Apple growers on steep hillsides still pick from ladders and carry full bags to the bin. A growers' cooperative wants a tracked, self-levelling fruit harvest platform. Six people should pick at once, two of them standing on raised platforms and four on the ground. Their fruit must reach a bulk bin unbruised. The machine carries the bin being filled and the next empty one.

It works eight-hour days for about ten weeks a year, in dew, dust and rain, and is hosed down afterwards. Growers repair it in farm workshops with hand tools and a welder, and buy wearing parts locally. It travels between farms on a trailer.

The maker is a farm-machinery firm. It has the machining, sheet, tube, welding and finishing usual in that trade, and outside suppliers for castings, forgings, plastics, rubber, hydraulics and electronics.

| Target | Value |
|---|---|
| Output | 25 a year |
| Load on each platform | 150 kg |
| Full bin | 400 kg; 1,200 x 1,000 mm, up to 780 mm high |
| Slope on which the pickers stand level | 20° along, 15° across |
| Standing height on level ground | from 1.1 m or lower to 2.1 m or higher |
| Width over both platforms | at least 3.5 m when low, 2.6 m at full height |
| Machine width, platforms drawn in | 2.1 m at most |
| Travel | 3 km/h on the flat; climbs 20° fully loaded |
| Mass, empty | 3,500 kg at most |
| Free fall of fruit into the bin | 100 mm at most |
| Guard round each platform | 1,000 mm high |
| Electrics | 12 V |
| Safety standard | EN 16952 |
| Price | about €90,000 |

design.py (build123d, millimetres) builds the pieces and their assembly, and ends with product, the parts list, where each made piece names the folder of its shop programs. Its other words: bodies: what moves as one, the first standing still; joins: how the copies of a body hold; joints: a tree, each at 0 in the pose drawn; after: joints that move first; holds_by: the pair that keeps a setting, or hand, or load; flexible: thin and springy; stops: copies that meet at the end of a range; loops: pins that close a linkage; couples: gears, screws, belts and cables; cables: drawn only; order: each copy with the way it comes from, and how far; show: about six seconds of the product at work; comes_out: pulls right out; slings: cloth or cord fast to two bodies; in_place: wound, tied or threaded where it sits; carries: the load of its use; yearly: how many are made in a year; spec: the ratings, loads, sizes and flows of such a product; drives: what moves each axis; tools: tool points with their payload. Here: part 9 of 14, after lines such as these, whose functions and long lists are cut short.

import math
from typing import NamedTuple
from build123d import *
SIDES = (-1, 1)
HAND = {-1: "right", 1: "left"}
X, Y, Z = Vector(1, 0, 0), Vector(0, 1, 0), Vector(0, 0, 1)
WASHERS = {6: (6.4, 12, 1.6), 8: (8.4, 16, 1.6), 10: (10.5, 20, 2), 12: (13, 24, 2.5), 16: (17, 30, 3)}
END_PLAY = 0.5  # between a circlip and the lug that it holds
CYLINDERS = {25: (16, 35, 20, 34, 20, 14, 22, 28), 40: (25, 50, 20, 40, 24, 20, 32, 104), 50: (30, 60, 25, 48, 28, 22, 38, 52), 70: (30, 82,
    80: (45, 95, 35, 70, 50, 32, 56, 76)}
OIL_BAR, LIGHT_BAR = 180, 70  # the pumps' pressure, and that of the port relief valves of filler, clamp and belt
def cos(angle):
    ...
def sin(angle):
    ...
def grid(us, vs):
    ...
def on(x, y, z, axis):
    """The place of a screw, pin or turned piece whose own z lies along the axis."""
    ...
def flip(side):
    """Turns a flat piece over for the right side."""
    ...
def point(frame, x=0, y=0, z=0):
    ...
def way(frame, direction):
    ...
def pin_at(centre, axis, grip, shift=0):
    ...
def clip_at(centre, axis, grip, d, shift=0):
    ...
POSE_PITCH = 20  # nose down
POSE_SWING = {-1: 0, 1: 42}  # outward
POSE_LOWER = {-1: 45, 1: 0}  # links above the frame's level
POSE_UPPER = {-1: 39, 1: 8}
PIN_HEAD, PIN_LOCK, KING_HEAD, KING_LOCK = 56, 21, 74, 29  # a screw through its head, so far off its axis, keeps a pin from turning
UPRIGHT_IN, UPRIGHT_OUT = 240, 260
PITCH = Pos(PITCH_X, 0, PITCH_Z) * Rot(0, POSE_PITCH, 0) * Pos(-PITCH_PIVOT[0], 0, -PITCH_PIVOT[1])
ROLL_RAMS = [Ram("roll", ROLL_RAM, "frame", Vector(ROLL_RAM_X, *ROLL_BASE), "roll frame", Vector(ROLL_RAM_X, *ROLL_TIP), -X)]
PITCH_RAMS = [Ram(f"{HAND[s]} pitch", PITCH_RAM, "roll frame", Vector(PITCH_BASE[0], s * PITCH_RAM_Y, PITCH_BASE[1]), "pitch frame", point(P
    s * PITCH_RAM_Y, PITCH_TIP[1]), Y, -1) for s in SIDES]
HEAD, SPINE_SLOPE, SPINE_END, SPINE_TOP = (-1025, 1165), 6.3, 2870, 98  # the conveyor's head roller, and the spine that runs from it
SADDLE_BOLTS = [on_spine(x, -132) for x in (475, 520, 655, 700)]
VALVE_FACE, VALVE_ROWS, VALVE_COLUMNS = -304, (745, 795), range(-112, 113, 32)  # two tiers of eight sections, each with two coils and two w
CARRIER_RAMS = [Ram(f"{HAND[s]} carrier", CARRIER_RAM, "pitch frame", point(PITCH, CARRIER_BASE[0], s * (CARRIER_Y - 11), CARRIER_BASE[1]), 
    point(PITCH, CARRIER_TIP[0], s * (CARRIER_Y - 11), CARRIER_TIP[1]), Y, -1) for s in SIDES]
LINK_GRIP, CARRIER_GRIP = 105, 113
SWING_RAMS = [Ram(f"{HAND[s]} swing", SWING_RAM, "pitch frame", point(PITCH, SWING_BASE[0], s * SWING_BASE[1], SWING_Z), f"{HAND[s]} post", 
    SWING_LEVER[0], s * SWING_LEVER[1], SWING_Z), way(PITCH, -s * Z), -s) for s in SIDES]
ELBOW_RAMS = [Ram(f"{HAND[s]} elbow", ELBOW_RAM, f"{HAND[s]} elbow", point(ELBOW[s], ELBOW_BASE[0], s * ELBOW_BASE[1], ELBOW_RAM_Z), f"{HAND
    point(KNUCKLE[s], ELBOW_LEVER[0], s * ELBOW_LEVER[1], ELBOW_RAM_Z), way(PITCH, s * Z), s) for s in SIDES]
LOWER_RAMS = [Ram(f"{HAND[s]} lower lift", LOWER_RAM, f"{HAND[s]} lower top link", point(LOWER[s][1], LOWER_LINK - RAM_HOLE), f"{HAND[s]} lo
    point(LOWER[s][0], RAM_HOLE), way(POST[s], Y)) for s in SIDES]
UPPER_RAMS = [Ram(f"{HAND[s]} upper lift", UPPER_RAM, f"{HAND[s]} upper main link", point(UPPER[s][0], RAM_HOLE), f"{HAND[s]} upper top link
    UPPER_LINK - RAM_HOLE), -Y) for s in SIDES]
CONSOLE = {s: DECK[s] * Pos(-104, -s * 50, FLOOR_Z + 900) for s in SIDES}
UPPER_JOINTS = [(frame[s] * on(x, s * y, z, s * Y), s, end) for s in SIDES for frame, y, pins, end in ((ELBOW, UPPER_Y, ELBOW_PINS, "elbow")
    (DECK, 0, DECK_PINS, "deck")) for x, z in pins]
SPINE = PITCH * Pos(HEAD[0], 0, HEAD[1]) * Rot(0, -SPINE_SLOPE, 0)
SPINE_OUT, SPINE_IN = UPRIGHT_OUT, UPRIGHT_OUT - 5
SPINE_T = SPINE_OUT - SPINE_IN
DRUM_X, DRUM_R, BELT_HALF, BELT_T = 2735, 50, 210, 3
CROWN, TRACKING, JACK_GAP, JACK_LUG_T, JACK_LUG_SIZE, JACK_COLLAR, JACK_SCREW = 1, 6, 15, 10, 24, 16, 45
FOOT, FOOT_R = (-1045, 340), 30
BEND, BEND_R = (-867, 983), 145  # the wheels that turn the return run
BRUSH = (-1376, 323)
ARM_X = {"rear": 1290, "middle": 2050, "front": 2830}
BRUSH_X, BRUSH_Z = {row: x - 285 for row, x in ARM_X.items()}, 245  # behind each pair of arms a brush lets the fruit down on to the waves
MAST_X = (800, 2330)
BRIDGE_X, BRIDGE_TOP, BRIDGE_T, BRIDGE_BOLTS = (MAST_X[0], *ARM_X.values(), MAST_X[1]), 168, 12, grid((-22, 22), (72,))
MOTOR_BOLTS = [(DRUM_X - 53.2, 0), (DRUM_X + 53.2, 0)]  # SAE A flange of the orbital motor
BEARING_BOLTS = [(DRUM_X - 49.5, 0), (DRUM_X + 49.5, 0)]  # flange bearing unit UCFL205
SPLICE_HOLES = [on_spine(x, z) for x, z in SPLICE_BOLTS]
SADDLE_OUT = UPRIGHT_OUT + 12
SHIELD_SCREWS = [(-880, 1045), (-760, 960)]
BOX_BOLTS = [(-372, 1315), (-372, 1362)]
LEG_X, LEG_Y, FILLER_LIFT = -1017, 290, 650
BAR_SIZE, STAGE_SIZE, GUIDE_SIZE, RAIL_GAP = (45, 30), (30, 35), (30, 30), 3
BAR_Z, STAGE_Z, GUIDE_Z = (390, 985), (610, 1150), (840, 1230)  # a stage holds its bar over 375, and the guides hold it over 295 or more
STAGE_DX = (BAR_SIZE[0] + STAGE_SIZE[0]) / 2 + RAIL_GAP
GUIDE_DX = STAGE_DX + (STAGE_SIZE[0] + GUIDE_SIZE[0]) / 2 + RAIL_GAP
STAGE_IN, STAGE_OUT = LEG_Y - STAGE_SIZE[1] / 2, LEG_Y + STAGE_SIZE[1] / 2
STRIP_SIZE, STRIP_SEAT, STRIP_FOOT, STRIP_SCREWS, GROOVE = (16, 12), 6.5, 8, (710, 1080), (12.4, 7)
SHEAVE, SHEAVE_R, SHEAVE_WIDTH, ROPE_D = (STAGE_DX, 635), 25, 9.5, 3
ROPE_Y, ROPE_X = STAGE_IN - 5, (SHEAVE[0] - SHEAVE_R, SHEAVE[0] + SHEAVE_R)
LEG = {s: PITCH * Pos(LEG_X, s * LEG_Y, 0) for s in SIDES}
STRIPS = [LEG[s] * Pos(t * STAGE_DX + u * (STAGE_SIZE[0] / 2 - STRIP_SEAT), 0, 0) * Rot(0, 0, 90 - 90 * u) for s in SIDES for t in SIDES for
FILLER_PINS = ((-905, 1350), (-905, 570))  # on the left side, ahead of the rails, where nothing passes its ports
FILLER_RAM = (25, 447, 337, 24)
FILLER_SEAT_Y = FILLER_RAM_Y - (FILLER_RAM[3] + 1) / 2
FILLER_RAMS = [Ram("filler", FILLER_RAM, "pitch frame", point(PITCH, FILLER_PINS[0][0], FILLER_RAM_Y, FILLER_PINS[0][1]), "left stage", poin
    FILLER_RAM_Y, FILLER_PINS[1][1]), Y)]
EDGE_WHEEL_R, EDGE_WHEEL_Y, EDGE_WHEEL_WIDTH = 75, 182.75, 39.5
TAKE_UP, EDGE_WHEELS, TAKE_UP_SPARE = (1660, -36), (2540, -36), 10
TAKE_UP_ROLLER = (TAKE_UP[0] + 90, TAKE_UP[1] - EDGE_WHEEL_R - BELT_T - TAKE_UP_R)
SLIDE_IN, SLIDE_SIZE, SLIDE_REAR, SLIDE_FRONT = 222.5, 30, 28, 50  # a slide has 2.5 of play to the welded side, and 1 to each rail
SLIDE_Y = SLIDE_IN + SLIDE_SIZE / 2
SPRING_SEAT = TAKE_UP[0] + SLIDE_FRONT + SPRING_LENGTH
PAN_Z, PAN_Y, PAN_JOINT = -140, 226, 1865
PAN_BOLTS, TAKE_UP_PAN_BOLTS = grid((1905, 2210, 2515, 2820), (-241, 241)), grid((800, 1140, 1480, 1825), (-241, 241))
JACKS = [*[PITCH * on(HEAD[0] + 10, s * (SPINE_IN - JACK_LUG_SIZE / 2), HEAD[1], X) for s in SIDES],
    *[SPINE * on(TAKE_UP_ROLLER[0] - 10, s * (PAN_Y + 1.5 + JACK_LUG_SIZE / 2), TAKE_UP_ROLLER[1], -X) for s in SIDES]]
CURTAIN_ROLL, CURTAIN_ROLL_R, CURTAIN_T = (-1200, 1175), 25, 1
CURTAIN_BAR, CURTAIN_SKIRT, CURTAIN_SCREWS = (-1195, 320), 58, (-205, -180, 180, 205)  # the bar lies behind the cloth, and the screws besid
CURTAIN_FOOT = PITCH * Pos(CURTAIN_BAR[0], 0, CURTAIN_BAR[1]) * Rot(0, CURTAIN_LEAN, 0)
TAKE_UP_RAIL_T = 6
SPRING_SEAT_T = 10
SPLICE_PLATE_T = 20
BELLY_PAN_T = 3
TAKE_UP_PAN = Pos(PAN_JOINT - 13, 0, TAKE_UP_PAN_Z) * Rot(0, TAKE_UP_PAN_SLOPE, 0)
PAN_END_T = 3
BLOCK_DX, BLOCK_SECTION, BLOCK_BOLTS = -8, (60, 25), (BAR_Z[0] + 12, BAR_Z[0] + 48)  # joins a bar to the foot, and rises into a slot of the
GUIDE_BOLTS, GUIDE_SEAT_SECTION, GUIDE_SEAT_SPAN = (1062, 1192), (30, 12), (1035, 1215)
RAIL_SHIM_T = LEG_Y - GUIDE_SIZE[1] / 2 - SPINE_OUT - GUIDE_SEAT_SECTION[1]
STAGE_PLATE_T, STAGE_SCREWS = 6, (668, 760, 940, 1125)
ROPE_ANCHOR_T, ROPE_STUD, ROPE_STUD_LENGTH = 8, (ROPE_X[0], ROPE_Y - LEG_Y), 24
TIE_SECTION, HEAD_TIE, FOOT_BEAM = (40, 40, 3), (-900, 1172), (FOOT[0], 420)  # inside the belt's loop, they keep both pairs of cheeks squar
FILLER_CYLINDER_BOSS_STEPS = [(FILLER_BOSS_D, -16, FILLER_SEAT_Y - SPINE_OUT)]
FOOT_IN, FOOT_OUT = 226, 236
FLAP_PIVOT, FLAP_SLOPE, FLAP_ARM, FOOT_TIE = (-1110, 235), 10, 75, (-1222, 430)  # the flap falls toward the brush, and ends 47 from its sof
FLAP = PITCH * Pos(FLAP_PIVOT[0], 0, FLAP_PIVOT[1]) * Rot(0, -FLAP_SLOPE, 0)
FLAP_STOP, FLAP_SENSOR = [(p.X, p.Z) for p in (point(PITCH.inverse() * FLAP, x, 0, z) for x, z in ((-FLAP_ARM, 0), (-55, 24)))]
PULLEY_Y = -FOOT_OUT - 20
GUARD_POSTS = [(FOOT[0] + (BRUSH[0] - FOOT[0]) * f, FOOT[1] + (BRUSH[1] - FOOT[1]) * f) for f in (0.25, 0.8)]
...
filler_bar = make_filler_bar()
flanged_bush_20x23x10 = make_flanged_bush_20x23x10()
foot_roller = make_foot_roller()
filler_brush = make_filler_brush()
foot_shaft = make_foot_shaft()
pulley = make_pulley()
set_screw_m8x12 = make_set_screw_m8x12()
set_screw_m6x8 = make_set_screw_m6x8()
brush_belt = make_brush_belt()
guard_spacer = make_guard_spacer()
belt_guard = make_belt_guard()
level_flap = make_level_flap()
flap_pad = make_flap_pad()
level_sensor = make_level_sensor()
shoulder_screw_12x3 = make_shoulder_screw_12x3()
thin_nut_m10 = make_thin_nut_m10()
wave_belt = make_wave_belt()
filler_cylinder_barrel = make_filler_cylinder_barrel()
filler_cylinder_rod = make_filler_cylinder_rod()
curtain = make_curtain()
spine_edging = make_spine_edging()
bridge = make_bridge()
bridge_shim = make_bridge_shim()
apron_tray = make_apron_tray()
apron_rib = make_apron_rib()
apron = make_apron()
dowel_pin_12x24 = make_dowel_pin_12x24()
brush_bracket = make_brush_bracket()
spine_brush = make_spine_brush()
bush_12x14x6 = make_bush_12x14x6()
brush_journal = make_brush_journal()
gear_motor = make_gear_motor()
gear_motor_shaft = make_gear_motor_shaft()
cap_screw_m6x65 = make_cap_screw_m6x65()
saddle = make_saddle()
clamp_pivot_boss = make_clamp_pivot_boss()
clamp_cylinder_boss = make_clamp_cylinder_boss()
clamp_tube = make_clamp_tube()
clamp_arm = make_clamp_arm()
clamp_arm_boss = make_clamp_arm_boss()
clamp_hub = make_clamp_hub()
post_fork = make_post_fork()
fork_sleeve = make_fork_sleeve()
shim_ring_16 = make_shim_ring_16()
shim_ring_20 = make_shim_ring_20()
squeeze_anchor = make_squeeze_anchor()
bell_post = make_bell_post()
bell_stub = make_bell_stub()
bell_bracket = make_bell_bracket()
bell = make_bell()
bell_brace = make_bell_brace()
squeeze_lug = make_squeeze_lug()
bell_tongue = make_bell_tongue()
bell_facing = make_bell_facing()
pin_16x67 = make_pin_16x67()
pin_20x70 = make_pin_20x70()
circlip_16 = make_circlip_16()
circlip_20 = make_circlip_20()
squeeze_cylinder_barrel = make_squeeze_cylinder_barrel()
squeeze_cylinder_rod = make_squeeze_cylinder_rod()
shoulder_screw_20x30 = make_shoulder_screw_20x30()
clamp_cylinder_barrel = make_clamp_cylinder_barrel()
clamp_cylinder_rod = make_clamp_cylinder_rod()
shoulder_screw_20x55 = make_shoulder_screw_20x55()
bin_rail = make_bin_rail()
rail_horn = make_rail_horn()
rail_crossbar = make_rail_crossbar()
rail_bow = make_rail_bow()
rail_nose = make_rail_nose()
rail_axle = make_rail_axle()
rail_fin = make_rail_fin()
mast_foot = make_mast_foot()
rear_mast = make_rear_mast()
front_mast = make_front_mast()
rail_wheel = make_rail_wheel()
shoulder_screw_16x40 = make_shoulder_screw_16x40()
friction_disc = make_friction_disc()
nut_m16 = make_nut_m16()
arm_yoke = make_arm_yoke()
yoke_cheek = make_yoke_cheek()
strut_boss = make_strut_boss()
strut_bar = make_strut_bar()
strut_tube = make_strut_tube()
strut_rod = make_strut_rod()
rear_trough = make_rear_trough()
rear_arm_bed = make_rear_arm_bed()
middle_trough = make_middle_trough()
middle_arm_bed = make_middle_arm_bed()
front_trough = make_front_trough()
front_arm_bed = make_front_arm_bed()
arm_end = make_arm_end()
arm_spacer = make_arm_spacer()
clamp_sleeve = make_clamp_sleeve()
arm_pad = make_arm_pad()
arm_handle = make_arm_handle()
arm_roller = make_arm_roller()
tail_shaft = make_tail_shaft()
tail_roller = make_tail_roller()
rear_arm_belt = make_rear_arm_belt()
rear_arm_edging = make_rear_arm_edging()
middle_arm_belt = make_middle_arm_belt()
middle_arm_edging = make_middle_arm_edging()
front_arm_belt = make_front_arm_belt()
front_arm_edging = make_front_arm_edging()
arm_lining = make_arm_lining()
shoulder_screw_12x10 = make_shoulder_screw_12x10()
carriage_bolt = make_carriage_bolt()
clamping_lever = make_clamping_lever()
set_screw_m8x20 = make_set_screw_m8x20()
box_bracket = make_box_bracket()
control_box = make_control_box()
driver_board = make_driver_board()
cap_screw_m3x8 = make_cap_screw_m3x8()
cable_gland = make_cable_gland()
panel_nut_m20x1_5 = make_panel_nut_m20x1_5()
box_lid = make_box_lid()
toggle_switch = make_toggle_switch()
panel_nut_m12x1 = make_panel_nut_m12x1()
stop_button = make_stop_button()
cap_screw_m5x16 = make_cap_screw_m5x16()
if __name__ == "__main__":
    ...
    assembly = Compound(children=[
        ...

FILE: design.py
        *[CONSOLE[s] * on(-85, y, 0, -Z) * cap_screw_m6x12 for s in SIDES for y in (-70, 70)],  # Cap screw M6x12
        *[at * Pos(0, 0, -LINK_GRIP / 2) * Rot(180, 0, 0) * link_pin for at, s, end in UPPER_JOINTS],  # Link pin
        *[at * Pos(PIN_LOCK, 0, -LINK_GRIP / 2 - 5) * Rot(180, 0, 0) * cap_screw_m6x12 for at, s, end in UPPER_JOINTS],  # Cap screw M6x12
        *[at * Pos(0, 0, LINK_GRIP / 2 + 2.5) * pin_cap for at, s, end in UPPER_JOINTS],  # Pin cap
        *[at * Pos(0, 0, LINK_GRIP / 2 + 5) * bolt_m10x20 for at, s, end in UPPER_JOINTS],  # Bolt M10x20
        *[r.barrel * upper_lift_cylinder_barrel for r in UPPER_RAMS],  # Upper lift cylinder barrel
        *[r.rod * upper_lift_cylinder_rod for r in UPPER_RAMS],  # Upper lift cylinder rod
        *[pin_at(r.base, r.outboard, 82) * pin_25x82 for r in UPPER_RAMS],  # Pin 25x82
        *[clip_at(r.base, r.outboard, 82, 25) * circlip_25 for r in UPPER_RAMS],  # Circlip 25
        *[pin_at(r.tip, r.outboard, 82) * pin_25x82 for r in UPPER_RAMS],  # Pin 25x82
        *[clip_at(r.tip, r.outboard, 82, 25) * circlip_25 for r in UPPER_RAMS],  # Circlip 25
        # Conveyor spine; its frame has x along the belt, from the head roller
        SPINE * left_spine_side,  # Left spine side
        SPINE * right_spine_side,  # Right spine side
        *[SPINE * Pos(x, s * (SPINE_IN - 6), 0) * nut_plate for x in (*BRIDGE_X, *BRUSH_X.values()) for s in SIDES],  # Nut plate
        SPINE * Pos(0, 0, DRUM_R - 2.5) * belt_bed,  # Belt bed
        *[SPINE * on(EDGE_WHEELS[0], s * SLIDE_IN, EDGE_WHEELS[1], s * Y) * edge_wheel_boss for s in SIDES],  # Edge wheel boss
        *[SPINE * Pos(0, s * (SPINE_IN - 11), TAKE_UP[1] + t * (SLIDE_SIZE / 2 + 1 + TAKE_UP_RAIL_T / 2)) * take_up_rail for s in SIDES for t in SIDES],  # Take-up rail
        *[SPINE * Pos(SPRING_SEAT + SPRING_SEAT_T / 2, s * SLIDE_Y, TAKE_UP[1]) * spring_seat for s in SIDES],  # Spring seat
        SPINE * Pos(0, SPINE_IN - 7.5, 0) * motor_pad,  # Motor pad
        SPINE * Pos(0, 7.5 - SPINE_IN, 0) * bearing_pad,  # Bearing pad
        *[SPINE * Pos(0, s * (SPINE_IN - SPLICE_PLATE_T / 2), 0) * splice_plate for s in SIDES],  # Splice plate
        SPINE * belly_pan,  # Belly pan
        SPINE * Pos(SPINE_END + 2, 0, 0) * spine_nose,  # Spine nose
        *[SPINE * on(x, y, -SPINE_TOP - 3, -Z) * button_screw_m5x8 for x, y in PAN_BOLTS],  # Button screw M5x8
        SPINE * take_up_pan,  # Take-up pan
        SPINE * TAKE_UP_PAN * Pos(-PAN_END_T / 2 - 4, 0, 0) * pan_end,  # Pan end
        *[SPINE * on(x, y, -SPINE_TOP - 3, -Z) * button_screw_m5x8 for x, y in TAKE_UP_PAN_BOLTS],  # Button screw M5x8
        *[SPINE * on(x, s * EDGE_WHEEL_Y, z, s * Y) * edge_wheel for x, z in (TAKE_UP, EDGE_WHEELS) for s in SIDES],  # Edge wheel
        *[SPINE * on(EDGE_WHEELS[0], s * (SLIDE_IN - 40), EDGE_WHEELS[1], -s * Y) * shoulder_screw_16x40 for s in SIDES],  # Shoulder screw 16x40

        *[SPINE * on(SPRING_SEAT + SPRING_SEAT_T, s * SLIDE_Y, TAKE_UP[1], X) * nut_m8 for s in SIDES],  # Nut M8
        SPINE * Pos(TAKE_UP_ROLLER[0], 0, TAKE_UP_ROLLER[1]) * take_up_shaft,  # Take-up shaft
        SPINE * Pos(TAKE_UP_ROLLER[0], 0, TAKE_UP_ROLLER[1]) * take_up_roller,  # Take-up roller
        *[SPINE * on(TAKE_UP_ROLLER[0], s * (PAN_Y + BELLY_PAN_T / 2), TAKE_UP_ROLLER[1], s * Y) * jack_collar for s in SIDES],  # Jack collar
        *[SPINE * on(TAKE_UP_ROLLER[0], s * (PAN_Y + BELLY_PAN_T / 2 + JACK_COLLAR), TAKE_UP_ROLLER[1], s * Y) * cap_screw_m10x30 for s in SIDES],  # Cap screw M10x30
        *[at * Pos(0, 0, JACK_GAP + JACK_LUG_T / 2) * jack_lug for at in JACKS],  # Jack lug
        *[at * Pos(0, 0, JACK_GAP + JACK_LUG_T) * nut_m8 for at in JACKS],  # Nut M8
        *[at * Pos(0, 0, JACK_SCREW) * bolt_m8x45 for at in JACKS],  # Bolt M8x45
        *[SPINE * Pos(TAKE_UP[0], s * SLIDE_Y, TAKE_UP[1]) * take_up_slide for s in SIDES],  # Take-up slide
        SPINE * Pos(TAKE_UP[0], 0, TAKE_UP[1]) * take_up_axle,  # Take-up axle
        SPINE * Pos(TAKE_UP[0], 0, TAKE_UP[1]) * wheel_spacer,  # Wheel spacer
        *[SPINE * on(TAKE_UP[0] - SLIDE_REAR + 0.02, s * SLIDE_Y, TAKE_UP[1], -X) * set_screw_m8x20 for s in SIDES],  # Set screw M8x20
        *[SPINE * Pos(SPRING_SEAT, s * SLIDE_Y, TAKE_UP[1]) * Rot(0, 0, 180) * gas_spring_tube for s in SIDES],  # Gas spring tube
        *[SPINE * Pos(SPRING_SEAT, s * SLIDE_Y, TAKE_UP[1]) * Rot(0, 0, 180) * gas_spring_rod for s in SIDES],  # Gas spring rod
        *[PITCH * Pos(0, s * (SPINE_OUT - SPINE_T / 2), 0) * head_cheek for s in SIDES],  # Head cheek
        *[PITCH * on(BEND[0], s * (SPINE_OUT - 44), BEND[1], s * Y) * bend_wheel_boss for s in SIDES],  # Bend wheel boss
        *[PITCH * Pos(LEG_X + t * GUIDE_DX, s * (SPINE_OUT + GUIDE_SEAT_SECTION[1] / 2), 0) * guide_seat for s in SIDES for t in SIDES],  # Guide seat
        *[LEG[s] * Pos(t * GUIDE_DX, -s * (GUIDE_SIZE[1] + RAIL_SHIM_T) / 2, z) * rail_shim for s in SIDES for t in SIDES for z in GUIDE_BOLTS],  # Rail shim
        *[LEG[s] * Pos(t * GUIDE_DX, 0, 0) * filler_guide for s in SIDES for t in SIDES],  # Filler guide
        *[LEG[s] * on(t * GUIDE_DX, s * GUIDE_SIZE[1] / 2, z, s * Y) * washer_m8 for s in SIDES for t in SIDES for z in GUIDE_BOLTS],  # Washer M8
        *[LEG[s] * on(t * GUIDE_DX, s * (GUIDE_SIZE[1] / 2 + WASHERS[8][2]), z, s * Y) * bolt_m8x45 for s in SIDES for t in SIDES for z in GUIDE_BOLTS],  # Bolt M8x45
        *[LEG[s] * Pos(t * STAGE_DX, 0, 0) * stage_rail for s in SIDES for t in SIDES],  # Stage rail
        *[at * wear_strip for at in STRIPS],  # Wear strip
        *[at * on(STRIP_FOOT, 0, z, X) * cap_screw_m5x16 for at in STRIPS for z in STRIP_SCREWS],  # Cap screw M5x16
        PITCH * Pos(LEG_X, -STAGE_OUT - STAGE_PLATE_T / 2, 0) * right_stage_plate,  # Right stage plate
        PITCH * Pos(LEG_X, STAGE_OUT + STAGE_PLATE_T / 2, 0) * left_stage_plate,  # Left stage plate
        PITCH * on(FILLER_PINS[1][0], FILLER_SEAT_Y + FILLER_RAM[3] + 1 - FILLER_CYLINDER_BOSS_STEPS[0][1], FILLER_PINS[1][1], Y) * filler_cylinder_boss,  # Filler cylinder boss
        *[PITCH * on(LEG_X + x, s * (STAGE_OUT + STAGE_PLATE_T), z, s * Y) * bolt_m6x16 for s in SIDES for x, z in grid((-STAGE_DX, STAGE_DX), STAGE_SCREWS)],  # Bolt M6x16
        *[PITCH * on(LEG_X + SHEAVE[0], s * ROPE_Y, SHEAVE[1], Y) * rope_sheave for s in SIDES],  # Rope sheave
        *[PITCH * on(LEG_X + SHEAVE[0], s * (STAGE_IN - 10), SHEAVE[1], -s * Y) * shoulder_screw_12x10 for s in SIDES],  # Shoulder screw 12x10
        *[PITCH * Pos(LEG_X + ROPE_X[1], s * (SPINE_OUT + GUIDE_SEAT_SECTION[1] / 2), GUIDE_SEAT_SPAN[0]) * rope_stud for s in SIDES],  # Rope stud
        PITCH * Pos(HEAD_TIE[0], 0, HEAD_TIE[1]) * head_tie,  # Head tie
        PITCH * on(FILLER_PINS[0][0], SPINE_OUT, FILLER_PINS[0][1], Y) * filler_cylinder_boss,  # Filler cylinder boss
        PITCH * Pos(HEAD[0], 0, HEAD[1]) * head_roller_shaft,  # Head roller shaft
        PITCH * Pos(HEAD[0], 0, HEAD[1]) * head_roller,  # Head roller
        *[PITCH * on(HEAD[0], s * SPINE_OUT, HEAD[1], s * Y) * bolt_m10x20 for s in SIDES],  # Bolt M10x20
        PITCH * Pos(CURTAIN_ROLL[0], 0, CURTAIN_ROLL[1]) * curtain_roller_shaft,  # Curtain roller shaft
        PITCH * Pos(CURTAIN_ROLL[0], 0, CURTAIN_ROLL[1]) * curtain_roller,  # Curtain roller
        *[PITCH * on(CURTAIN_ROLL[0], s * SPINE_OUT, CURTAIN_ROLL[1], s * Y) * bolt_m10x20 for s in SIDES],  # Bolt M10x20
        *[PITCH * on(BEND[0], s * (SPINE_OUT - 68.7), BEND[1], s * Y) * bend_wheel for s in SIDES],  # Bend wheel
        *[PITCH * Pos(0, s * (SPINE_OUT + 1), 0) * wheel_shield for s in SIDES],  # Wheel shield
        *[PITCH * on(x, s * (SPINE_OUT + 2), z, s * Y) * button_screw_m5x8 for s in SIDES for x, z in SHIELD_SCREWS],  # Button screw M5x8
        *[PITCH * on(x, s * SADDLE_OUT, z, s * Y) * bolt_m16x35 for s in SIDES for x, z in SPLICE_HOLES],  # Bolt M16x35
        *[PITCH * on(BEND[0], s * (SPINE_OUT - 69), BEND[1], -s * Y) * shoulder_screw_20x25 for s in SIDES],  # Shoulder screw 20x25
        SPINE * Pos(DRUM_X, 0, 0) * Rot(0, -90, 0) * drum_shell,  # Drum shell
        *[SPINE * Pos(DRUM_X, 0, 0) * Rot(0, -90, 0) * on(0, s * 215, 0, s * Y) * Rot(0, 0, 180) * drum_hub for s in SIDES],  # Drum hub
        SPINE * Pos(DRUM_X, 0, 0) * belt_motor,  # Belt motor
        SPINE * Pos(DRUM_X, 0, 0) * belt_motor_shaft,  # Belt motor shaft
        SPINE * Pos(DRUM_X, 0, 0) * key,  # Key
        SPINE * Pos(DRUM_X, 0, 0) * drum_bearing,  # Drum bearing
        SPINE * Pos(DRUM_X, 0, 0) * drum_bearing_ring,  # Drum bearing ring
        SPINE * Pos(DRUM_X, 0, 0) * on(0, -187, 0, -Y) * drum_stub,  # Drum stub
        SPINE * Pos(DRUM_X, 0, 0) * Pos(0, -SPINE_OUT - 31, 20.47) * set_screw_m6x8,  # Set screw M6x8
        *[SPINE * Pos(DRUM_X, 0, 0) * Pos(0, s * 200, 37.47) * set_screw_m10x25 for s in SIDES],  # Set screw M10x25
        *[SPINE * Pos(DRUM_X, 0, 0) * on(x - DRUM_X, SPINE_OUT + 14, 0, Y) * bolt_m12x35 for x, _ in MOTOR_BOLTS],  # Bolt M12x35
        *[SPINE * Pos(DRUM_X, 0, 0) * on(x - DRUM_X, -SPINE_OUT - 14, 0, -Y) * washer_m12 for x, _ in BEARING_BOLTS],  # Washer M12
        *[SPINE * Pos(DRUM_X, 0, 0) * on(x - DRUM_X, -SPINE_OUT - 16.5, 0, -Y) * bolt_m12x35 for x, _ in BEARING_BOLTS],  # Bolt M12x35
        # Filler foot
        *[PITCH * Pos(0, s * (FOOT_IN + FOOT_OUT) / 2, 0) * foot_cheek for s in SIDES],  # Foot cheek
        PITCH * Pos(FOOT_BEAM[0], 0, FOOT_BEAM[1]) * foot_beam,  # Foot beam
        *[PITCH * Pos(LEG_X + BLOCK_DX, s * FOOT_OUT, BAR_Z[0] + BLOCK_SECTION[0] / 2) * Rot(0, 0, 90 - 90 * s) * bar_block for s in SIDES],  # Bar block
        CURTAIN_FOOT * lower_curtain_bar,  # Lower curtain bar
        PITCH * Pos(FOOT_TIE[0], 0, FOOT_TIE[1]) * foot_tie,  # Foot tie
        *[LEG[s] * Pos(BLOCK_DX, -s * (BAR_SIZE[1] + RAIL_SHIM_T) / 2, z) * rail_shim for s in SIDES for z in BLOCK_BOLTS],  # Rail shim
        *[LEG[s] * filler_bar for s in SIDES],  # Filler bar
        *[LEG[s] * on(BLOCK_DX, s * BAR_SIZE[1] / 2, z, s * Y) * bolt_m8x45 for s in SIDES for z in BLOCK_BOLTS],  # Bolt M8x45
        *[LEG[s] * Pos(0, 0, BAR_Z[1] + ROPE_ANCHOR_T / 2) * flip(s) * rope_anchor for s in SIDES],  # Rope anchor
        *[LEG[s] * Pos(0, 0, BAR_Z[1] + ROPE_ANCHOR_T) * bolt_m8x20 for s in SIDES],  # Bolt M8x20
        *[PITCH * Pos(LEG_X + ROPE_X[0], s * ROPE_Y, BAR_Z[1]) * rope_stud for s in SIDES],  # Rope stud
        *[PITCH * on(x, s * FOOT_OUT, z, s * Y) * flanged_bush_20x23x10 for s in SIDES for x, z in (FOOT, BRUSH)],  # Flanged bush 20x23x10
        PITCH * Pos(FOOT[0], 0, FOOT[1]) * Rot(0, 90, 0) * foot_roller,  # Foot roller
        PITCH * Pos(BRUSH[0], 0, BRUSH[1]) * filler_brush,  # Filler brush
        PITCH * Pos(FOOT[0], 0, FOOT[1]) * foot_shaft,  # Foot shaft
        PITCH * Pos(BRUSH[0], 0, BRUSH[1]) * foot_shaft,  # Foot shaft
        PITCH * Pos(FOOT[0], PULLEY_Y, FOOT[1]) * pulley,  # Pulley
        PITCH * Pos(BRUSH[0], PULLEY_Y, BRUSH[1]) * pulley,  # Pulley
        PITCH * on(FOOT[0] + 21.95, 200, FOOT[1], X) * set_screw_m8x12,  # Set screw M8x12
        *[PITCH * Pos(BRUSH[0], t * (FOOT_IN - 6), BRUSH[1] + 21.95) * set_screw_m8x12 for t in SIDES],  # Set screw M8x12
        PITCH * Pos(FOOT[0], PULLEY_Y + 12, FOOT[1] + 17.95) * set_screw_m6x8,  # Set screw M6x8
        PITCH * Pos(BRUSH[0], PULLEY_Y + 12, BRUSH[1] + 17.95) * set_screw_m6x8,  # Set screw M6x8
        PITCH * Pos(0, PULLEY_Y, 0) * brush_belt,  # Brush belt
        *[PITCH * on(x, -FOOT_OUT, z, -Y) * guard_spacer for x, z in GUARD_POSTS],  # Guard spacer
        PITCH * Pos(0, -FOOT_OUT - GUARD_GAP - BELT_GUARD_T / 2, 0) * belt_guard,  # Belt guard
        *[PITCH * on(x, -FOOT_OUT - GUARD_GAP - BELT_GUARD_T, z, -Y) * bolt_m8x45 for x, z in GUARD_POSTS],  # Bolt M8x45
        FLAP * level_flap,  # Level flap
        FLAP * Pos(0, 0, FLAP_PAD_T / 2 - 27) * flap_pad,  # Flap pad
        PITCH * on(FLAP_SENSOR[0], -FOOT_OUT, FLAP_SENSOR[1], -Y) * level_sensor,  # Level sensor
        *[PITCH * on(x, s * (FOOT_IN - 3), z, -s * Y) * shoulder_screw_12x3 for s in SIDES for x, z in (FLAP_PIVOT, FLAP_STOP)],  # Shoulder screw 12x3
        *[PITCH * on(x, s * FOOT_OUT, z, s * Y) * thin_nut_m10 for s in SIDES for x, z in (FLAP_PIVOT, FLAP_STOP)],  # Thin nut M10
        PITCH * wave_belt,  # Wave belt
        *[r.barrel * filler_cylinder_barrel for r in FILLER_RAMS],  # Filler cylinder barrel
        *[r.rod * filler_cylinder_rod for r in FILLER_RAMS],  # Filler cylinder rod
        *[pin_at(at, axis, 25) * shoulder_screw_20x25 for r in FILLER_RAMS for at, axis in ((r.base, Y), (r.tip, -Y))],  # Shoulder screw 20x25
        CURTAIN_FOOT * Pos(10 + CURTAIN_T / 2, 0, 0) * curtain,  # Curtain
        *[CURTAIN_FOOT * on(10 + CURTAIN_T, y, 0, X) * tapping_screw_4_8x13 for y in CURTAIN_SCREWS],  # Tapping screw 4.8x13
        # Bridges and brush on the spine
        *[SPINE * Pos(sum(SPINE_EDGING_ENDS) / 2, s * SPINE_EDGING_Y, SPINE_TOP) * Rot(0, 0, 90 - 90 * s) * spine_edging for s in SIDES],  # Spine edging
        *[SPINE * Pos(x, 0, 0) * bridge for x in BRIDGE_X],  # Bridge
        *[at * Pos(0, 0, APRON_TRAY_T / 2) * apron_tray for at in APRONS],  # Apron tray
        *[at * Pos(0, s * (APRON_HALF - 2 - APRON_RIB_T / 2), 0) * apron_rib for at in APRONS for s in SIDES],  # Apron rib
        *[at * Pos(0, 0, APRON_TRAY_T + APRON_T / 2) * apron for at in APRONS],  # Apron
        *[SPINE * Pos(x + ARM_STOPS[s][0], ARM_STOPS[s][1], BRIDGE_TOP - BRIDGE_T) * dowel_pin_12x24 for x in ARM_X.values() for s in SIDES],  # Dowel pin 12x24
        *[SPINE * Pos(x, s * (SPINE_OUT + BRIDGE_SHIM_T / 2), 0) * bridge_shim for x in BRIDGE_X for s in SIDES],  # Bridge shim
        *[SPINE * on(x + dx, s * (BRIDGE_IN + BRIDGE_T), z, s * Y) * bolt_m12x35 for x in BRIDGE_X for dx, z in BRIDGE_BOLTS for s in SIDES],  # Bolt M12x35
        *[SPINE * on(x + dx, s * (SPINE_OUT + 6), z, s * Y) * bolt_m12x25 for x in BRUSH_X.values() for dx, z in BRIDGE_BOLTS for s in SIDES],  # Bolt M12x25
        *[SPINE * Pos(x, 0, 0) * Rot(0, 0, 90 - 90 * s) * brush_bracket for x in BRUSH_X.values() for s in SIDES],  # Brush bracket
        *[SPINE * Pos(x, 0, BRUSH_Z) * spine_brush for x in BRUSH_X.values()],  # Spine brush
        *[SPINE * on(x, -BRUSH_IN, BRUSH_Z, -Y) * bush_12x14x6 for x in BRUSH_X.values()],  # Bush 12x14x6
        *[SPINE * on(x, -BRUSH_IN - 8, BRUSH_Z, Y) * brush_journal for x in BRUSH_X.values()],  # Brush journal
        *[at * gear_motor for at in BRUSH_MOTORS],  # Gear motor
        *[at * gear_motor_shaft for at in BRUSH_MOTORS],  # Gear motor shaft
        *[at * Pos(x, y, 58) * cap_screw_m6x65 for at in BRUSH_MOTORS for x, y in GEAR_BOLTS],  # Cap screw M6x65
        *[SPINE * Pos(x, t * (BRUSH_CORE - 5.5), BRUSH_Z + (17 if t > 0 else 17.98)) * set_screw_m8x12 for x in BRUSH_X.values() for t in SIDES],  # Set screw M8x12
        # Saddles and empty-bin clamp
        *[PITCH * Pos(0, s * (UPRIGHT_OUT + SADDLE_OUT) / 2, 0) * saddle for s in SIDES],  # Saddle
        *[PITCH * on(CLAMP_PIVOT[0], s * SADDLE_OUT, CLAMP_PIVOT[1], s * Y) * clamp_pivot_boss for s in SIDES],  # Clamp pivot boss
        *[PITCH * on(CLAMP_BASE[0], s * SADDLE_OUT, CLAMP_BASE[1], s * Y) * clamp_cylinder_boss for s in SIDES],  # Clamp cylinder boss
        *[PITCH * on(x, s * SADDLE_OUT, z, s * Y) * bolt_m16x30 for s in SIDES for x, z in SADDLE_BOLTS],  # Bolt M16x30
        PITCH * Pos(CLAMP_TUBE[0], 0, CLAMP_TUBE[1]) * clamp_tube,  # Clamp tube
        *[PITCH * Pos(0, s * (CLAMP_Y + 6), 0) * clamp_arm for s in SIDES],  # Clamp arm
        *[PITCH * on(CLAMP_TIP[0], s * (CLAMP_Y + 12), CLAMP_TIP[1], s * Y) * clamp_arm_boss for s in SIDES],  # Clamp arm boss
        *[PITCH * on(CLAMP_PIVOT[0], s * CLAMP_Y, CLAMP_PIVOT[1], s * Y) * clamp_hub for s in SIDES],  # Clamp hub
        *[YOKE[s] * Pos(0, 0, -FORK_SLEEVE_DROP) * Rot(0, 0, 90 - 90 * s) * fork_sleeve for s in SIDES],  # Fork sleeve
        *[YOKE[s] * Pos(t * (FORK_IN + POST_FORK_T / 2), 0, 0) * Rot(0, 0, 90 - 90 * s) * post_fork for s in SIDES for t in SIDES],  # Post fork
        *[YOKE[s] * on(t * FORK_IN, 0, 0, -t * X) * shim_ring_16 for s in SIDES for t in SIDES],  # Shim ring 16
        *[YOKE[s] * Pos(t * 30, 0, 0) * Rot(0, 0, 90 - 90 * s) * squeeze_anchor for s in SIDES for t in SIDES],  # Squeeze anchor
        *[BELL[s] * Rot(0, 0, 90 - 90 * s) * bell_post for s in SIDES],  # Bell post
        *[BELL[s] * Rot(0, 0, 90 - 90 * s) * Pos(0, 0, z) * bell_stub for s in SIDES for z in BELL_STUB_Z],  # Bell stub
        *[BELL[s] * Rot(0, 0, 90 - 90 * s) * Pos(0, 0, BELL_BRACKET_Z) * bell_bracket for s in SIDES],  # Bell bracket
        *[BELL[s] * Rot(0, 0, 90 - 90 * s) * bell for s in SIDES],  # Bell
        *[BELL[s] * Rot(0, 0, 90 - 90 * s) * bell_brace for s in SIDES],  # Bell brace
        *[BELL[s] * Pos(t * 30, 0, 0) * Rot(0, 0, 90 - 90 * s) * squeeze_lug for s in SIDES for t in SIDES],  # Squeeze lug
        *[BELL[s] * Rot(0, 0, 90 - 90 * s) * Pos(s * 245, BELL_PLATE_Y, 402) * Rot(0, 90 - 90 * s, 0) * bell_tongue for s in SIDES],  # Bell tongue
        *[BELL[s] * Rot(0, 0, 90 - 90 * s) * Pos(0, BELL_PLATE_Y - 4.5, 0) * bell_facing for s in SIDES],  # Bell facing
        *[YOKE[s] * pin_at(Vector(), -X, FORK_GRIP) * pin_16x67 for s in SIDES],  # Pin 16x67
        *[YOKE[s] * clip_at(Vector(), -X, FORK_GRIP, 16) * circlip_16 for s in SIDES],  # Circlip 16
        *[r.barrel * squeeze_cylinder_barrel for r in SQUEEZE_RAMS],  # Squeeze cylinder barrel
        *[r.rod * squeeze_cylinder_rod for r in SQUEEZE_RAMS],  # Squeeze cylinder rod
        *[pin_at(at, r.outboard, 70) * pin_20x70 for r in SQUEEZE_RAMS for at in (r.base, r.tip)],  # Pin 20x70
        *[clip_at(at, r.outboard, 70, 20) * circlip_20 for r in SQUEEZE_RAMS for at in (r.base, r.tip)],  # Circlip 20
        *[PITCH * on(CLAMP_PIVOT[0], s * y, CLAMP_PIVOT[1], s * Y) * shim_ring_20 for s in SIDES for y in (CLAMP_Y - HUB_ROOM, CLAMP_Y + HUB_LENGTH + END_PLAY)],  # Shim ring 20
        *[PITCH * on(CLAMP_PIVOT[0], s * (CLAMP_Y + HUB_LENGTH + HUB_ROOM), CLAMP_PIVOT[1], s * Y) * shoulder_screw_20x30 for s in SIDES],  # Shoulder screw 20x30
        *[r.barrel * clamp_cylinder_barrel for r in CLAMP_RAMS],  # Clamp cylinder barrel
        *[r.rod * clamp_cylinder_rod for r in CLAMP_RAMS],  # Clamp cylinder rod
        *[pin_at(r.base, r.outboard, 55) * shoulder_screw_20x55 for r in CLAMP_RAMS],  # Shoulder screw 20x55
        *[pin_at(r.tip, r.outboard, 55) * shoulder_screw_20x55 for r in CLAMP_RAMS],  # Shoulder screw 20x55
        # Empty-bin rail; its frame has x along it, from its rear end
        RAIL * bin_rail,  # Bin rail
        *[RAIL * Pos(0, s * (RAIL_HALF + 3), 0) * rail_horn for s in SIDES],  # Rail horn
        RAIL * Pos(210, 0, RAIL_DEPTH + 10) * rail_crossbar,  # Rail crossbar
        *[RAIL * Pos(0, s * (RAIL_HALF + 10), 0) * rail_bow for s in SIDES],  # Rail bow
        *[RAIL * Pos(0, s * (RAIL_HALF + 3), 0) * rail_nose for s in SIDES],  # Rail nose
        RAIL * Pos(RAIL_WHEEL[0], 0, RAIL_WHEEL[1]) * rail_axle,  # Rail axle
        *[RAIL * Pos(0, s * (RAIL_HALF + 3), 0) * rail_fin for s in SIDES],  # Rail fin
        *[SPINE * Pos(x, 0, BRIDGE_TOP + 3) * mast_foot for x in MAST_X],  # Mast foot
        SPINE * Pos(MAST_X[0], 0, BRIDGE_TOP + 6) * rear_mast,  # Rear mast
        SPINE * Pos(MAST_X[1], 0, BRIDGE_TOP + 6) * front_mast,  # Front mast
        *[RAIL * on(RAIL_WHEEL[0], s * 84, RAIL_WHEEL[1], s * Y) * rail_wheel for s in SIDES],  # Rail wheel
        *[RAIL * on(RAIL_WHEEL[0], s * 122, RAIL_WHEEL[1], s * Y) * shoulder_screw_16x40 for s in SIDES],  # Shoulder screw 16x40
        *[SPINE * Pos(x + dx, y, BRIDGE_TOP + 6) * bolt_m10x20 for x in MAST_X for dx, y in MAST_BOLTS],  # Bolt M10x20
        # Picking arms; an arm's frame has x along it, from its tilt pivot
        *[SPINE * Pos(ARM_X[row], s * ARM_Y, BRIDGE_TOP) * Pos(0, 0, 1.5) * flip(s) * friction_disc for row, s in ARMS],  # Friction disc
        *[SPINE * Pos(ARM_X[row], s * ARM_Y, BRIDGE_TOP) * on(0, 0, -BRIDGE_T, -Z) * nut_m16 for row, s in ARMS],  # Nut M16
        *[SWIVEL[row, s] * Pos(0, 0, YOKE_T / 2) * arm_yoke for row, s in ARMS],  # Arm yoke
        *[SWIVEL[row, s] * Pos(0, t * MOTOR_SIDE[row, s] * (YOKE_IN + YOKE_OUT) / 2, 0) * yoke_cheek for row, s in ARMS for t in SIDES],  # Yoke cheek
        *[SWIVEL[row, s] * Pos(0, 0, YOKE_T) * bolt_m16x50 for row, s in ARMS],  # Bolt M16x50
        *[ARM["rear", s] * rear_trough for s in SIDES],  # Rear trough
        *[ARM["rear", s] * Pos(0, 0, ARM_R - 1.5) * rear_arm_bed for s in SIDES],  # Rear arm bed
        *[ARM["middle", s] * middle_trough for s in SIDES],  # Middle trough
        *[ARM["middle", s] * Pos(0, 0, ARM_R - 1.5) * middle_arm_bed for s in SIDES],  # Middle arm bed
        *[ARM["front", s] * front_trough for s in SIDES],  # Front trough
        *[ARM["front", s] * Pos(0, 0, ARM_R - 1.5) * front_arm_bed for s in SIDES],  # Front arm bed
        *[ARM[row, s] * Pos(ARM_TIP[row] + TROUGH_T / 2, 0, 0) * arm_end for row, s in ARMS],  # Arm end
        *[ARM[row, s] * arm_spacer for row, s in ARMS],  # Arm spacer
        *[ARM[row, s] * Pos(ARM_CLAMP, 0, 0) * clamp_sleeve for row, s in ARMS],  # Clamp sleeve
        *[ARM[row, s] * Pos(ARM_HEAD, t * (ARM_HALF + 3), 0) * arm_pad for row, s in ARMS for t in SIDES],  # Arm pad
        *[ARM[row, s] * Pos(ARM_TAIL[row] - 30, t * ARM_HALF, -52) * flip(t) * arm_handle for row, s in ARMS for t in SIDES],  # Arm handle
        *[ARM[row, s] * on(ARM_HEAD, -MOTOR_SIDE[row, s] * ARM_HALF, 0, -MOTOR_SIDE[row, s] * Y) * bush_12x14x6 for row, s in ARMS],  # Bush 12x14x6
        *[ARM[row, s] * on(ARM_HEAD, 0, 0, Y) * Rot(0, 0, -90) * arm_roller for row, s in ARMS],  # Arm roller

        *[ARM[row, s] * Pos(ARM_TAIL[row], 0, 0) * tail_shaft for row, s in ARMS],  # Tail shaft
        *[ARM[row, s] * Pos(ARM_TAIL[row], 0, 0) * tail_roller for row, s in ARMS],  # Tail roller
        *[ARM[row, s] * on(ARM_TAIL[row], t * ARM_HALF, 0, t * Y) * bolt_m8x16 for row, s in ARMS for t in SIDES],  # Bolt M8x16
        *[ARM["rear", s] * rear_arm_belt for s in SIDES],  # Rear arm belt
        *[ARM["rear", s] * rear_arm_edging for s in SIDES],  # Rear arm edging
        *[ARM["middle", s] * middle_arm_belt for s in SIDES],  # Middle arm belt
        *[ARM["middle", s] * middle_arm_edging for s in SIDES],  # Middle arm edging
        *[ARM["front", s] * front_arm_belt for s in SIDES],  # Front arm belt
        *[ARM["front", s] * front_arm_edging for s in SIDES],  # Front arm edging
        *[ARM[row, s] * Pos(0, t * MOTOR_SIDE[row, s] * (ARM_HALF + LINING_T / 2), 0) * arm_lining for row, s in ARMS for t in SIDES],  # Arm lining
        *[ARM[row, s] * on(0, t * (ARM_HALF - TROUGH_T + 10), 0, t * Y) * shoulder_screw_12x10 for row, s in ARMS for t in SIDES],  # Shoulder screw 12x10
        *[ARM[row, s] * on(ARM_CLAMP, MOTOR_SIDE[row, s] * YOKE_OUT, 0, MOTOR_SIDE[row, s] * Y) * carriage_bolt for row, s in ARMS],  # Carriage bolt
        *[ARM[row, s] * on(ARM_CLAMP, -MOTOR_SIDE[row, s] * YOKE_OUT, 0, -MOTOR_SIDE[row, s] * Y) * washer_m12 for row, s in ARMS],  # Washer M12
        *[ARM[row, s] * on(ARM_CLAMP, -MOTOR_SIDE[row, s] * (YOKE_OUT + 2.5),
            0, -MOTOR_SIDE[row, s] * Y) * Rot(0, 0, 180) * clamping_lever for row, s in ARMS],  # Clamping lever
        *[ARM[row, s] * on(ARM_HEAD, MOTOR_SIDE[row, s] * (ARM_HALF + 6), 0, MOTOR_SIDE[row, s] * Y) * gear_motor for row, s in ARMS],  # Gear motor
        *[ARM[row, s] * on(ARM_HEAD, MOTOR_SIDE[row, s] * (ARM_HALF + 6), 0, MOTOR_SIDE[row, s] * Y) * gear_motor_shaft for row, s in ARMS],  # Gear motor shaft
        *[ARM[row, s] * on(ARM_HEAD, MOTOR_SIDE[row, s] * (ARM_HALF + 6),
            0, MOTOR_SIDE[row, s] * Y) * Pos(x, y, 58) * cap_screw_m6x65 for row, s in ARMS for x, y in GEAR_BOLTS],  # Cap screw M6x65
        *[ARM[row, s] * Pos(ARM_HEAD, 0, 25) * set_screw_m8x20 for row, s in ARMS],  # Set screw M8x20
        *[SWIVEL["front", s] * on(STRUT_BASE[0], t * YOKE_OUT, ARM_RISE + STRUT_BASE[1], t * Y) * strut_boss for s in SIDES for t in SIDES],  # Strut boss
        *[ARM["front", s] * Pos(STRUT_TIP[0], 0, STRUT_TIP[1]) * strut_bar for s in SIDES],  # Strut bar
        *[r.barrel * strut_tube for r in STRUTS],  # Strut tube
        *[r.rod * strut_rod for r in STRUTS],  # Strut rod
        *[pin_at(at, r.axis, 10) * shoulder_screw_12x10 for r in STRUTS for at in (r.base, r.tip)],  # Shoulder screw 12x10
        # Control box; its frame has z out of the lid
        PITCH * box_bracket,  # Box bracket
        *[PITCH * on(x, -SPINE_OUT - 4, z, -Y) * bolt_m8x20 for x, z in BOX_BOLTS],  # Bolt M8x20
        *[PITCH * on(x, -SPINE_IN, z, Y) * nut_m8 for x, z in BOX_BOLTS],  # Nut M8
        BOX * control_box,  # Control box
        BOX * Pos(BOARD_X, 0, BOARD_Z) * driver_board,  # Driver board
        *[BOX * Pos(x + BOARD_X, y, BOARD_Z + 1.6) * cap_screw_m3x8 for x, y in BOARD_HOLES],  # Cap screw M3x8
        *[BOX * on(x, -BOX_SIZE[1] / 2, 40, -Y) * cable_gland for x in BOX_GLANDS],  # Cable gland
        *[BOX * on(x, 3 - BOX_SIZE[1] / 2, 40, Y) * panel_nut_m20x1_5 for x in BOX_GLANDS],  # Panel nut M20x1.5
        BOX * Pos(0, 0, BOX_SIZE[2]) * box_lid,  # Box lid
        *[BOX * Pos(0, 0, BOX_SIZE[2]) * Pos(x, y, 4) * toggle_switch for x, y in BOX_SWITCHES],  # Toggle switch
        *[BOX * Pos(0, 0, BOX_SIZE[2]) * Pos(x, y, 4) * panel_nut_m12x1 for x, y in BOX_SWITCHES],  # Panel nut M12x1
        BOX * Pos(0, 0, BOX_SIZE[2]) * Pos(*BOX_STOP, 4) * stop_button,  # Stop button
        BOX * Pos(0, 0, BOX_SIZE[2]) * on(*BOX_STOP, 0, -Z) * panel_nut_m22x1_5,  # Panel nut M22x1.5
        *[BOX * on(x, y, -4, -Z) * bolt_m6x16 for x, y in BOX_FEET],  # Bolt M6x16
        *[BOX * Pos(x, y, BOX_SIZE[2] + 4) * cap_screw_m5x16 for x, y in LID_SCREWS],  # Cap screw M5x16
    ])


# ---- The product


def copies(name, *numbers):
    return [f"{name}-{n}" for n in numbers]


def joined(how, first, *others):
    return [[first, other, how] for other in others]


def number(side):
    """Of a right and a left copy, the right one comes first."""
    return (side + 3) // 2


def hinge(name, parent, child, frame, axis, limits=None, **more):
    return {"name": name, "type": "hinge", "on": parent, "moves": child, "at": frame.position, "axis": way(frame, axis), **({"range": limits} if limits else {}), **more}


def cylinder_joints(ram):
    return [{"name": f"{ram.name} barrel", "type": "hinge", "on": ram.on, "moves": f"{ram.name} barrel", "at": ram.base, "axis": ram.axis},
            {"name": f"{ram.name} rod", "type": "slide", "on": f"{ram.name} barrel", "moves": f"{ram.name} rod", "at": ram.tip, "axis": way(ram.barrel, X),
                "range": [-ram.out, ram.size[2] - ram.out]}]


def cylinder_drive(joint, piece, copy, size, lever, speed, count=1, pulls=False, bar=OIL_BAR):
    """lever: the least lever of the cylinder about the joint, in mm, or 1000 on a slide; the peak is at the relief valve's 10% over."""
    # Of two cylinders that share a joint only the first is named, and the "brake" is the load-holding valve
    newtons = count * bar / 10 * math.pi / 4 * (size[0] ** 2 - pulls * CYLINDERS[size[0]][0] ** 2)
    return {"joint": joint, "by": [f"{piece} barrel-{copy}", f"{piece} rod-{copy}"], "rated": round(newtons * lever / 1000),
        "peak": round(1.1 * newtons * lever / 1000), "speed": speed, "brake": True}


def from_pose(low, high, pose):
    return [low - pose, high - pose]


def run(d, finish, side, *legs):
    """A hose or cable. Each leg is a body, its frame, and the points that it passes there, with y toward the given side."""
    at = [(body, point(frame, x, side * y, z)) for body, frame, *points in legs for x, y, z in points]
    places = [p for _, p in at]
    ways = [(after - before).normalized() for before, after in zip(places, places[2:])]
    first, last = (places[1] - places[0]).normalized(), (places[-1] - places[-2]).normalized()
    ways = [first * 2 * first.dot(ways[0]) - ways[0], *ways, last * 2 * last.dot(ways[-1]) - ways[-1]] if ways else [first, last]
    return {"d": d, "finish": finish, "through": [[body, p, w] for (body, p), w in zip(at, ways)]}


def bank(column):
    """A section of the valve bank's lower tier, which works the booms; columns count from its middle."""
    return "pitch frame", PITCH, (VALVE_FACE, VALVE_COLUMNS[4 + column], VALVE_ROWS[0])


def section(name, side=1):
    """A section of the upper tier; the hoses of paired cylinders both leave from it."""
    column = ("clamp", "slew", "carrier", "roll", "pitch", "squeeze", "filler", "belt").index(name)
    return "pitch frame", PITCH, (VALVE_FACE, side * VALVE_COLUMNS[column], VALVE_ROWS[1])


def port(ram):
    return f"{ram.name} barrel", ram.barrel, (ports(ram.size)[0], 0, CYLINDERS[ram.size[0]][1] / 2 + 6)


def sensor(ram, socket):
    """One of the two sockets of a cylinder's stroke sensor: -1 takes the bus in, and 1 passes it on."""
    return f"{ram.name} barrel", ram.barrel, (ports(ram.size)[0] + SENSOR_X + 7 * socket, 0, CYLINDERS[ram.size[0]][1] / 2 + 6)


def terminal(column):
    return "pitch frame", BOX, (BOARD_X + BOARD_COLUMNS[column], TERMINAL_Y - 6.5, BOARD_Z + 6)


def coil(a, b, turns, radius=12):
    """The points of a coiled cord from a to b."""
    frame = Plane(a, z_dir=Vector(b) - Vector(a))
    return [tuple(frame.from_local_coords((radius * cos(90 * k), radius * sin(90 * k), math.dist(a, b) * k / 4 / turns))) for k in range(4 * turns + 1)]


def rope(side):
    """A filler rope: from its guide seat, under the stage's sheave, to the top of its bar."""
    up, stage = way(PITCH, Z), f"{HAND[side]} stage"
    at = lambda x, z, y=ROPE_Y: point(PITCH, LEG_X + x, side * y, z)
    return {"d": ROPE_D, "finish": "stainless steel", "through": [
        ["pitch frame", at(ROPE_X[1], GUIDE_SEAT_SPAN[0] - ROPE_STUD_LENGTH, SPINE_OUT + GUIDE_SEAT_SECTION[1] / 2), -up], [stage, at(ROPE_X[1], SHEAVE[1]), -up],
        [stage, at(SHEAVE[0], SHEAVE[1] - SHEAVE_R), way(PITCH, -X)], [stage, at(ROPE_X[0], SHEAVE[1]), up], ["filler foot", at(ROPE_X[0], BAR_Z[1] - ROPE_STUD_LENGTH), up]]}


ROLL_RANGE, PITCH_RANGE, SWING_RANGE, LOWER_RANGE, UPPER_RANGE = 18, 24, 90, (0, 60), (8, 56)
ALL_RAMS = ROLL_RAMS + PITCH_RAMS + CARRIER_RAMS + SWING_RAMS + ELBOW_RAMS + LOWER_RAMS + UPPER_RAMS + FILLER_RAMS + CLAMP_RAMS + SQUEEZE_RAMS + STRUTS
ROLLER_BODY = lambda s, k: "frame" if k in (0, 5) else f"{HAND[s]} bogie {(k + 1) // 2}"
ARM_NAME = {(row, s): f"{HAND[s]} {row}" for row, s in ARMS}
# The arms are set once the frame is level and the platforms are down and out
PICKING = {"pitch": -POSE_PITCH, **{f"{HAND[s]} {joint}": value for s in SIDES for joint, value in (
    ("swing", SWING_RANGE - POSE_SWING[s]), ("elbow", SWING_RANGE - POSE_SWING[s]), ("lower lift", 1 - POSE_LOWER[s]), ("upper lift", UPPER_RANGE[0] - POSE_UPPER[s]))}}


def room_for(row, side):
    """A middle arm moves once the rear arm beside it is swung out."""
    return {**PICKING, **({f"{HAND[side]} rear swing": ARM_SWING} if row == "middle" else {})}


def step(seconds, *moves, **more):
    for move in moves:
        HELD.update(move)
    return {"move": dict(HELD), "seconds": seconds, **more}


def platform(side, swing, lower, upper):
    return {f"{HAND[side]} {joint}": value - pose[side] for joint, value, pose in (("swing", swing, POSE_SWING), ("elbow", swing, POSE_SWING), ("lower lift",
        lower, POSE_LOWER), ("upper lift", upper, POSE_UPPER))}


HELD = dict.fromkeys(["frame roll", "carrier", "clamp", "right squeeze", "left squeeze", *PICKING], 0)
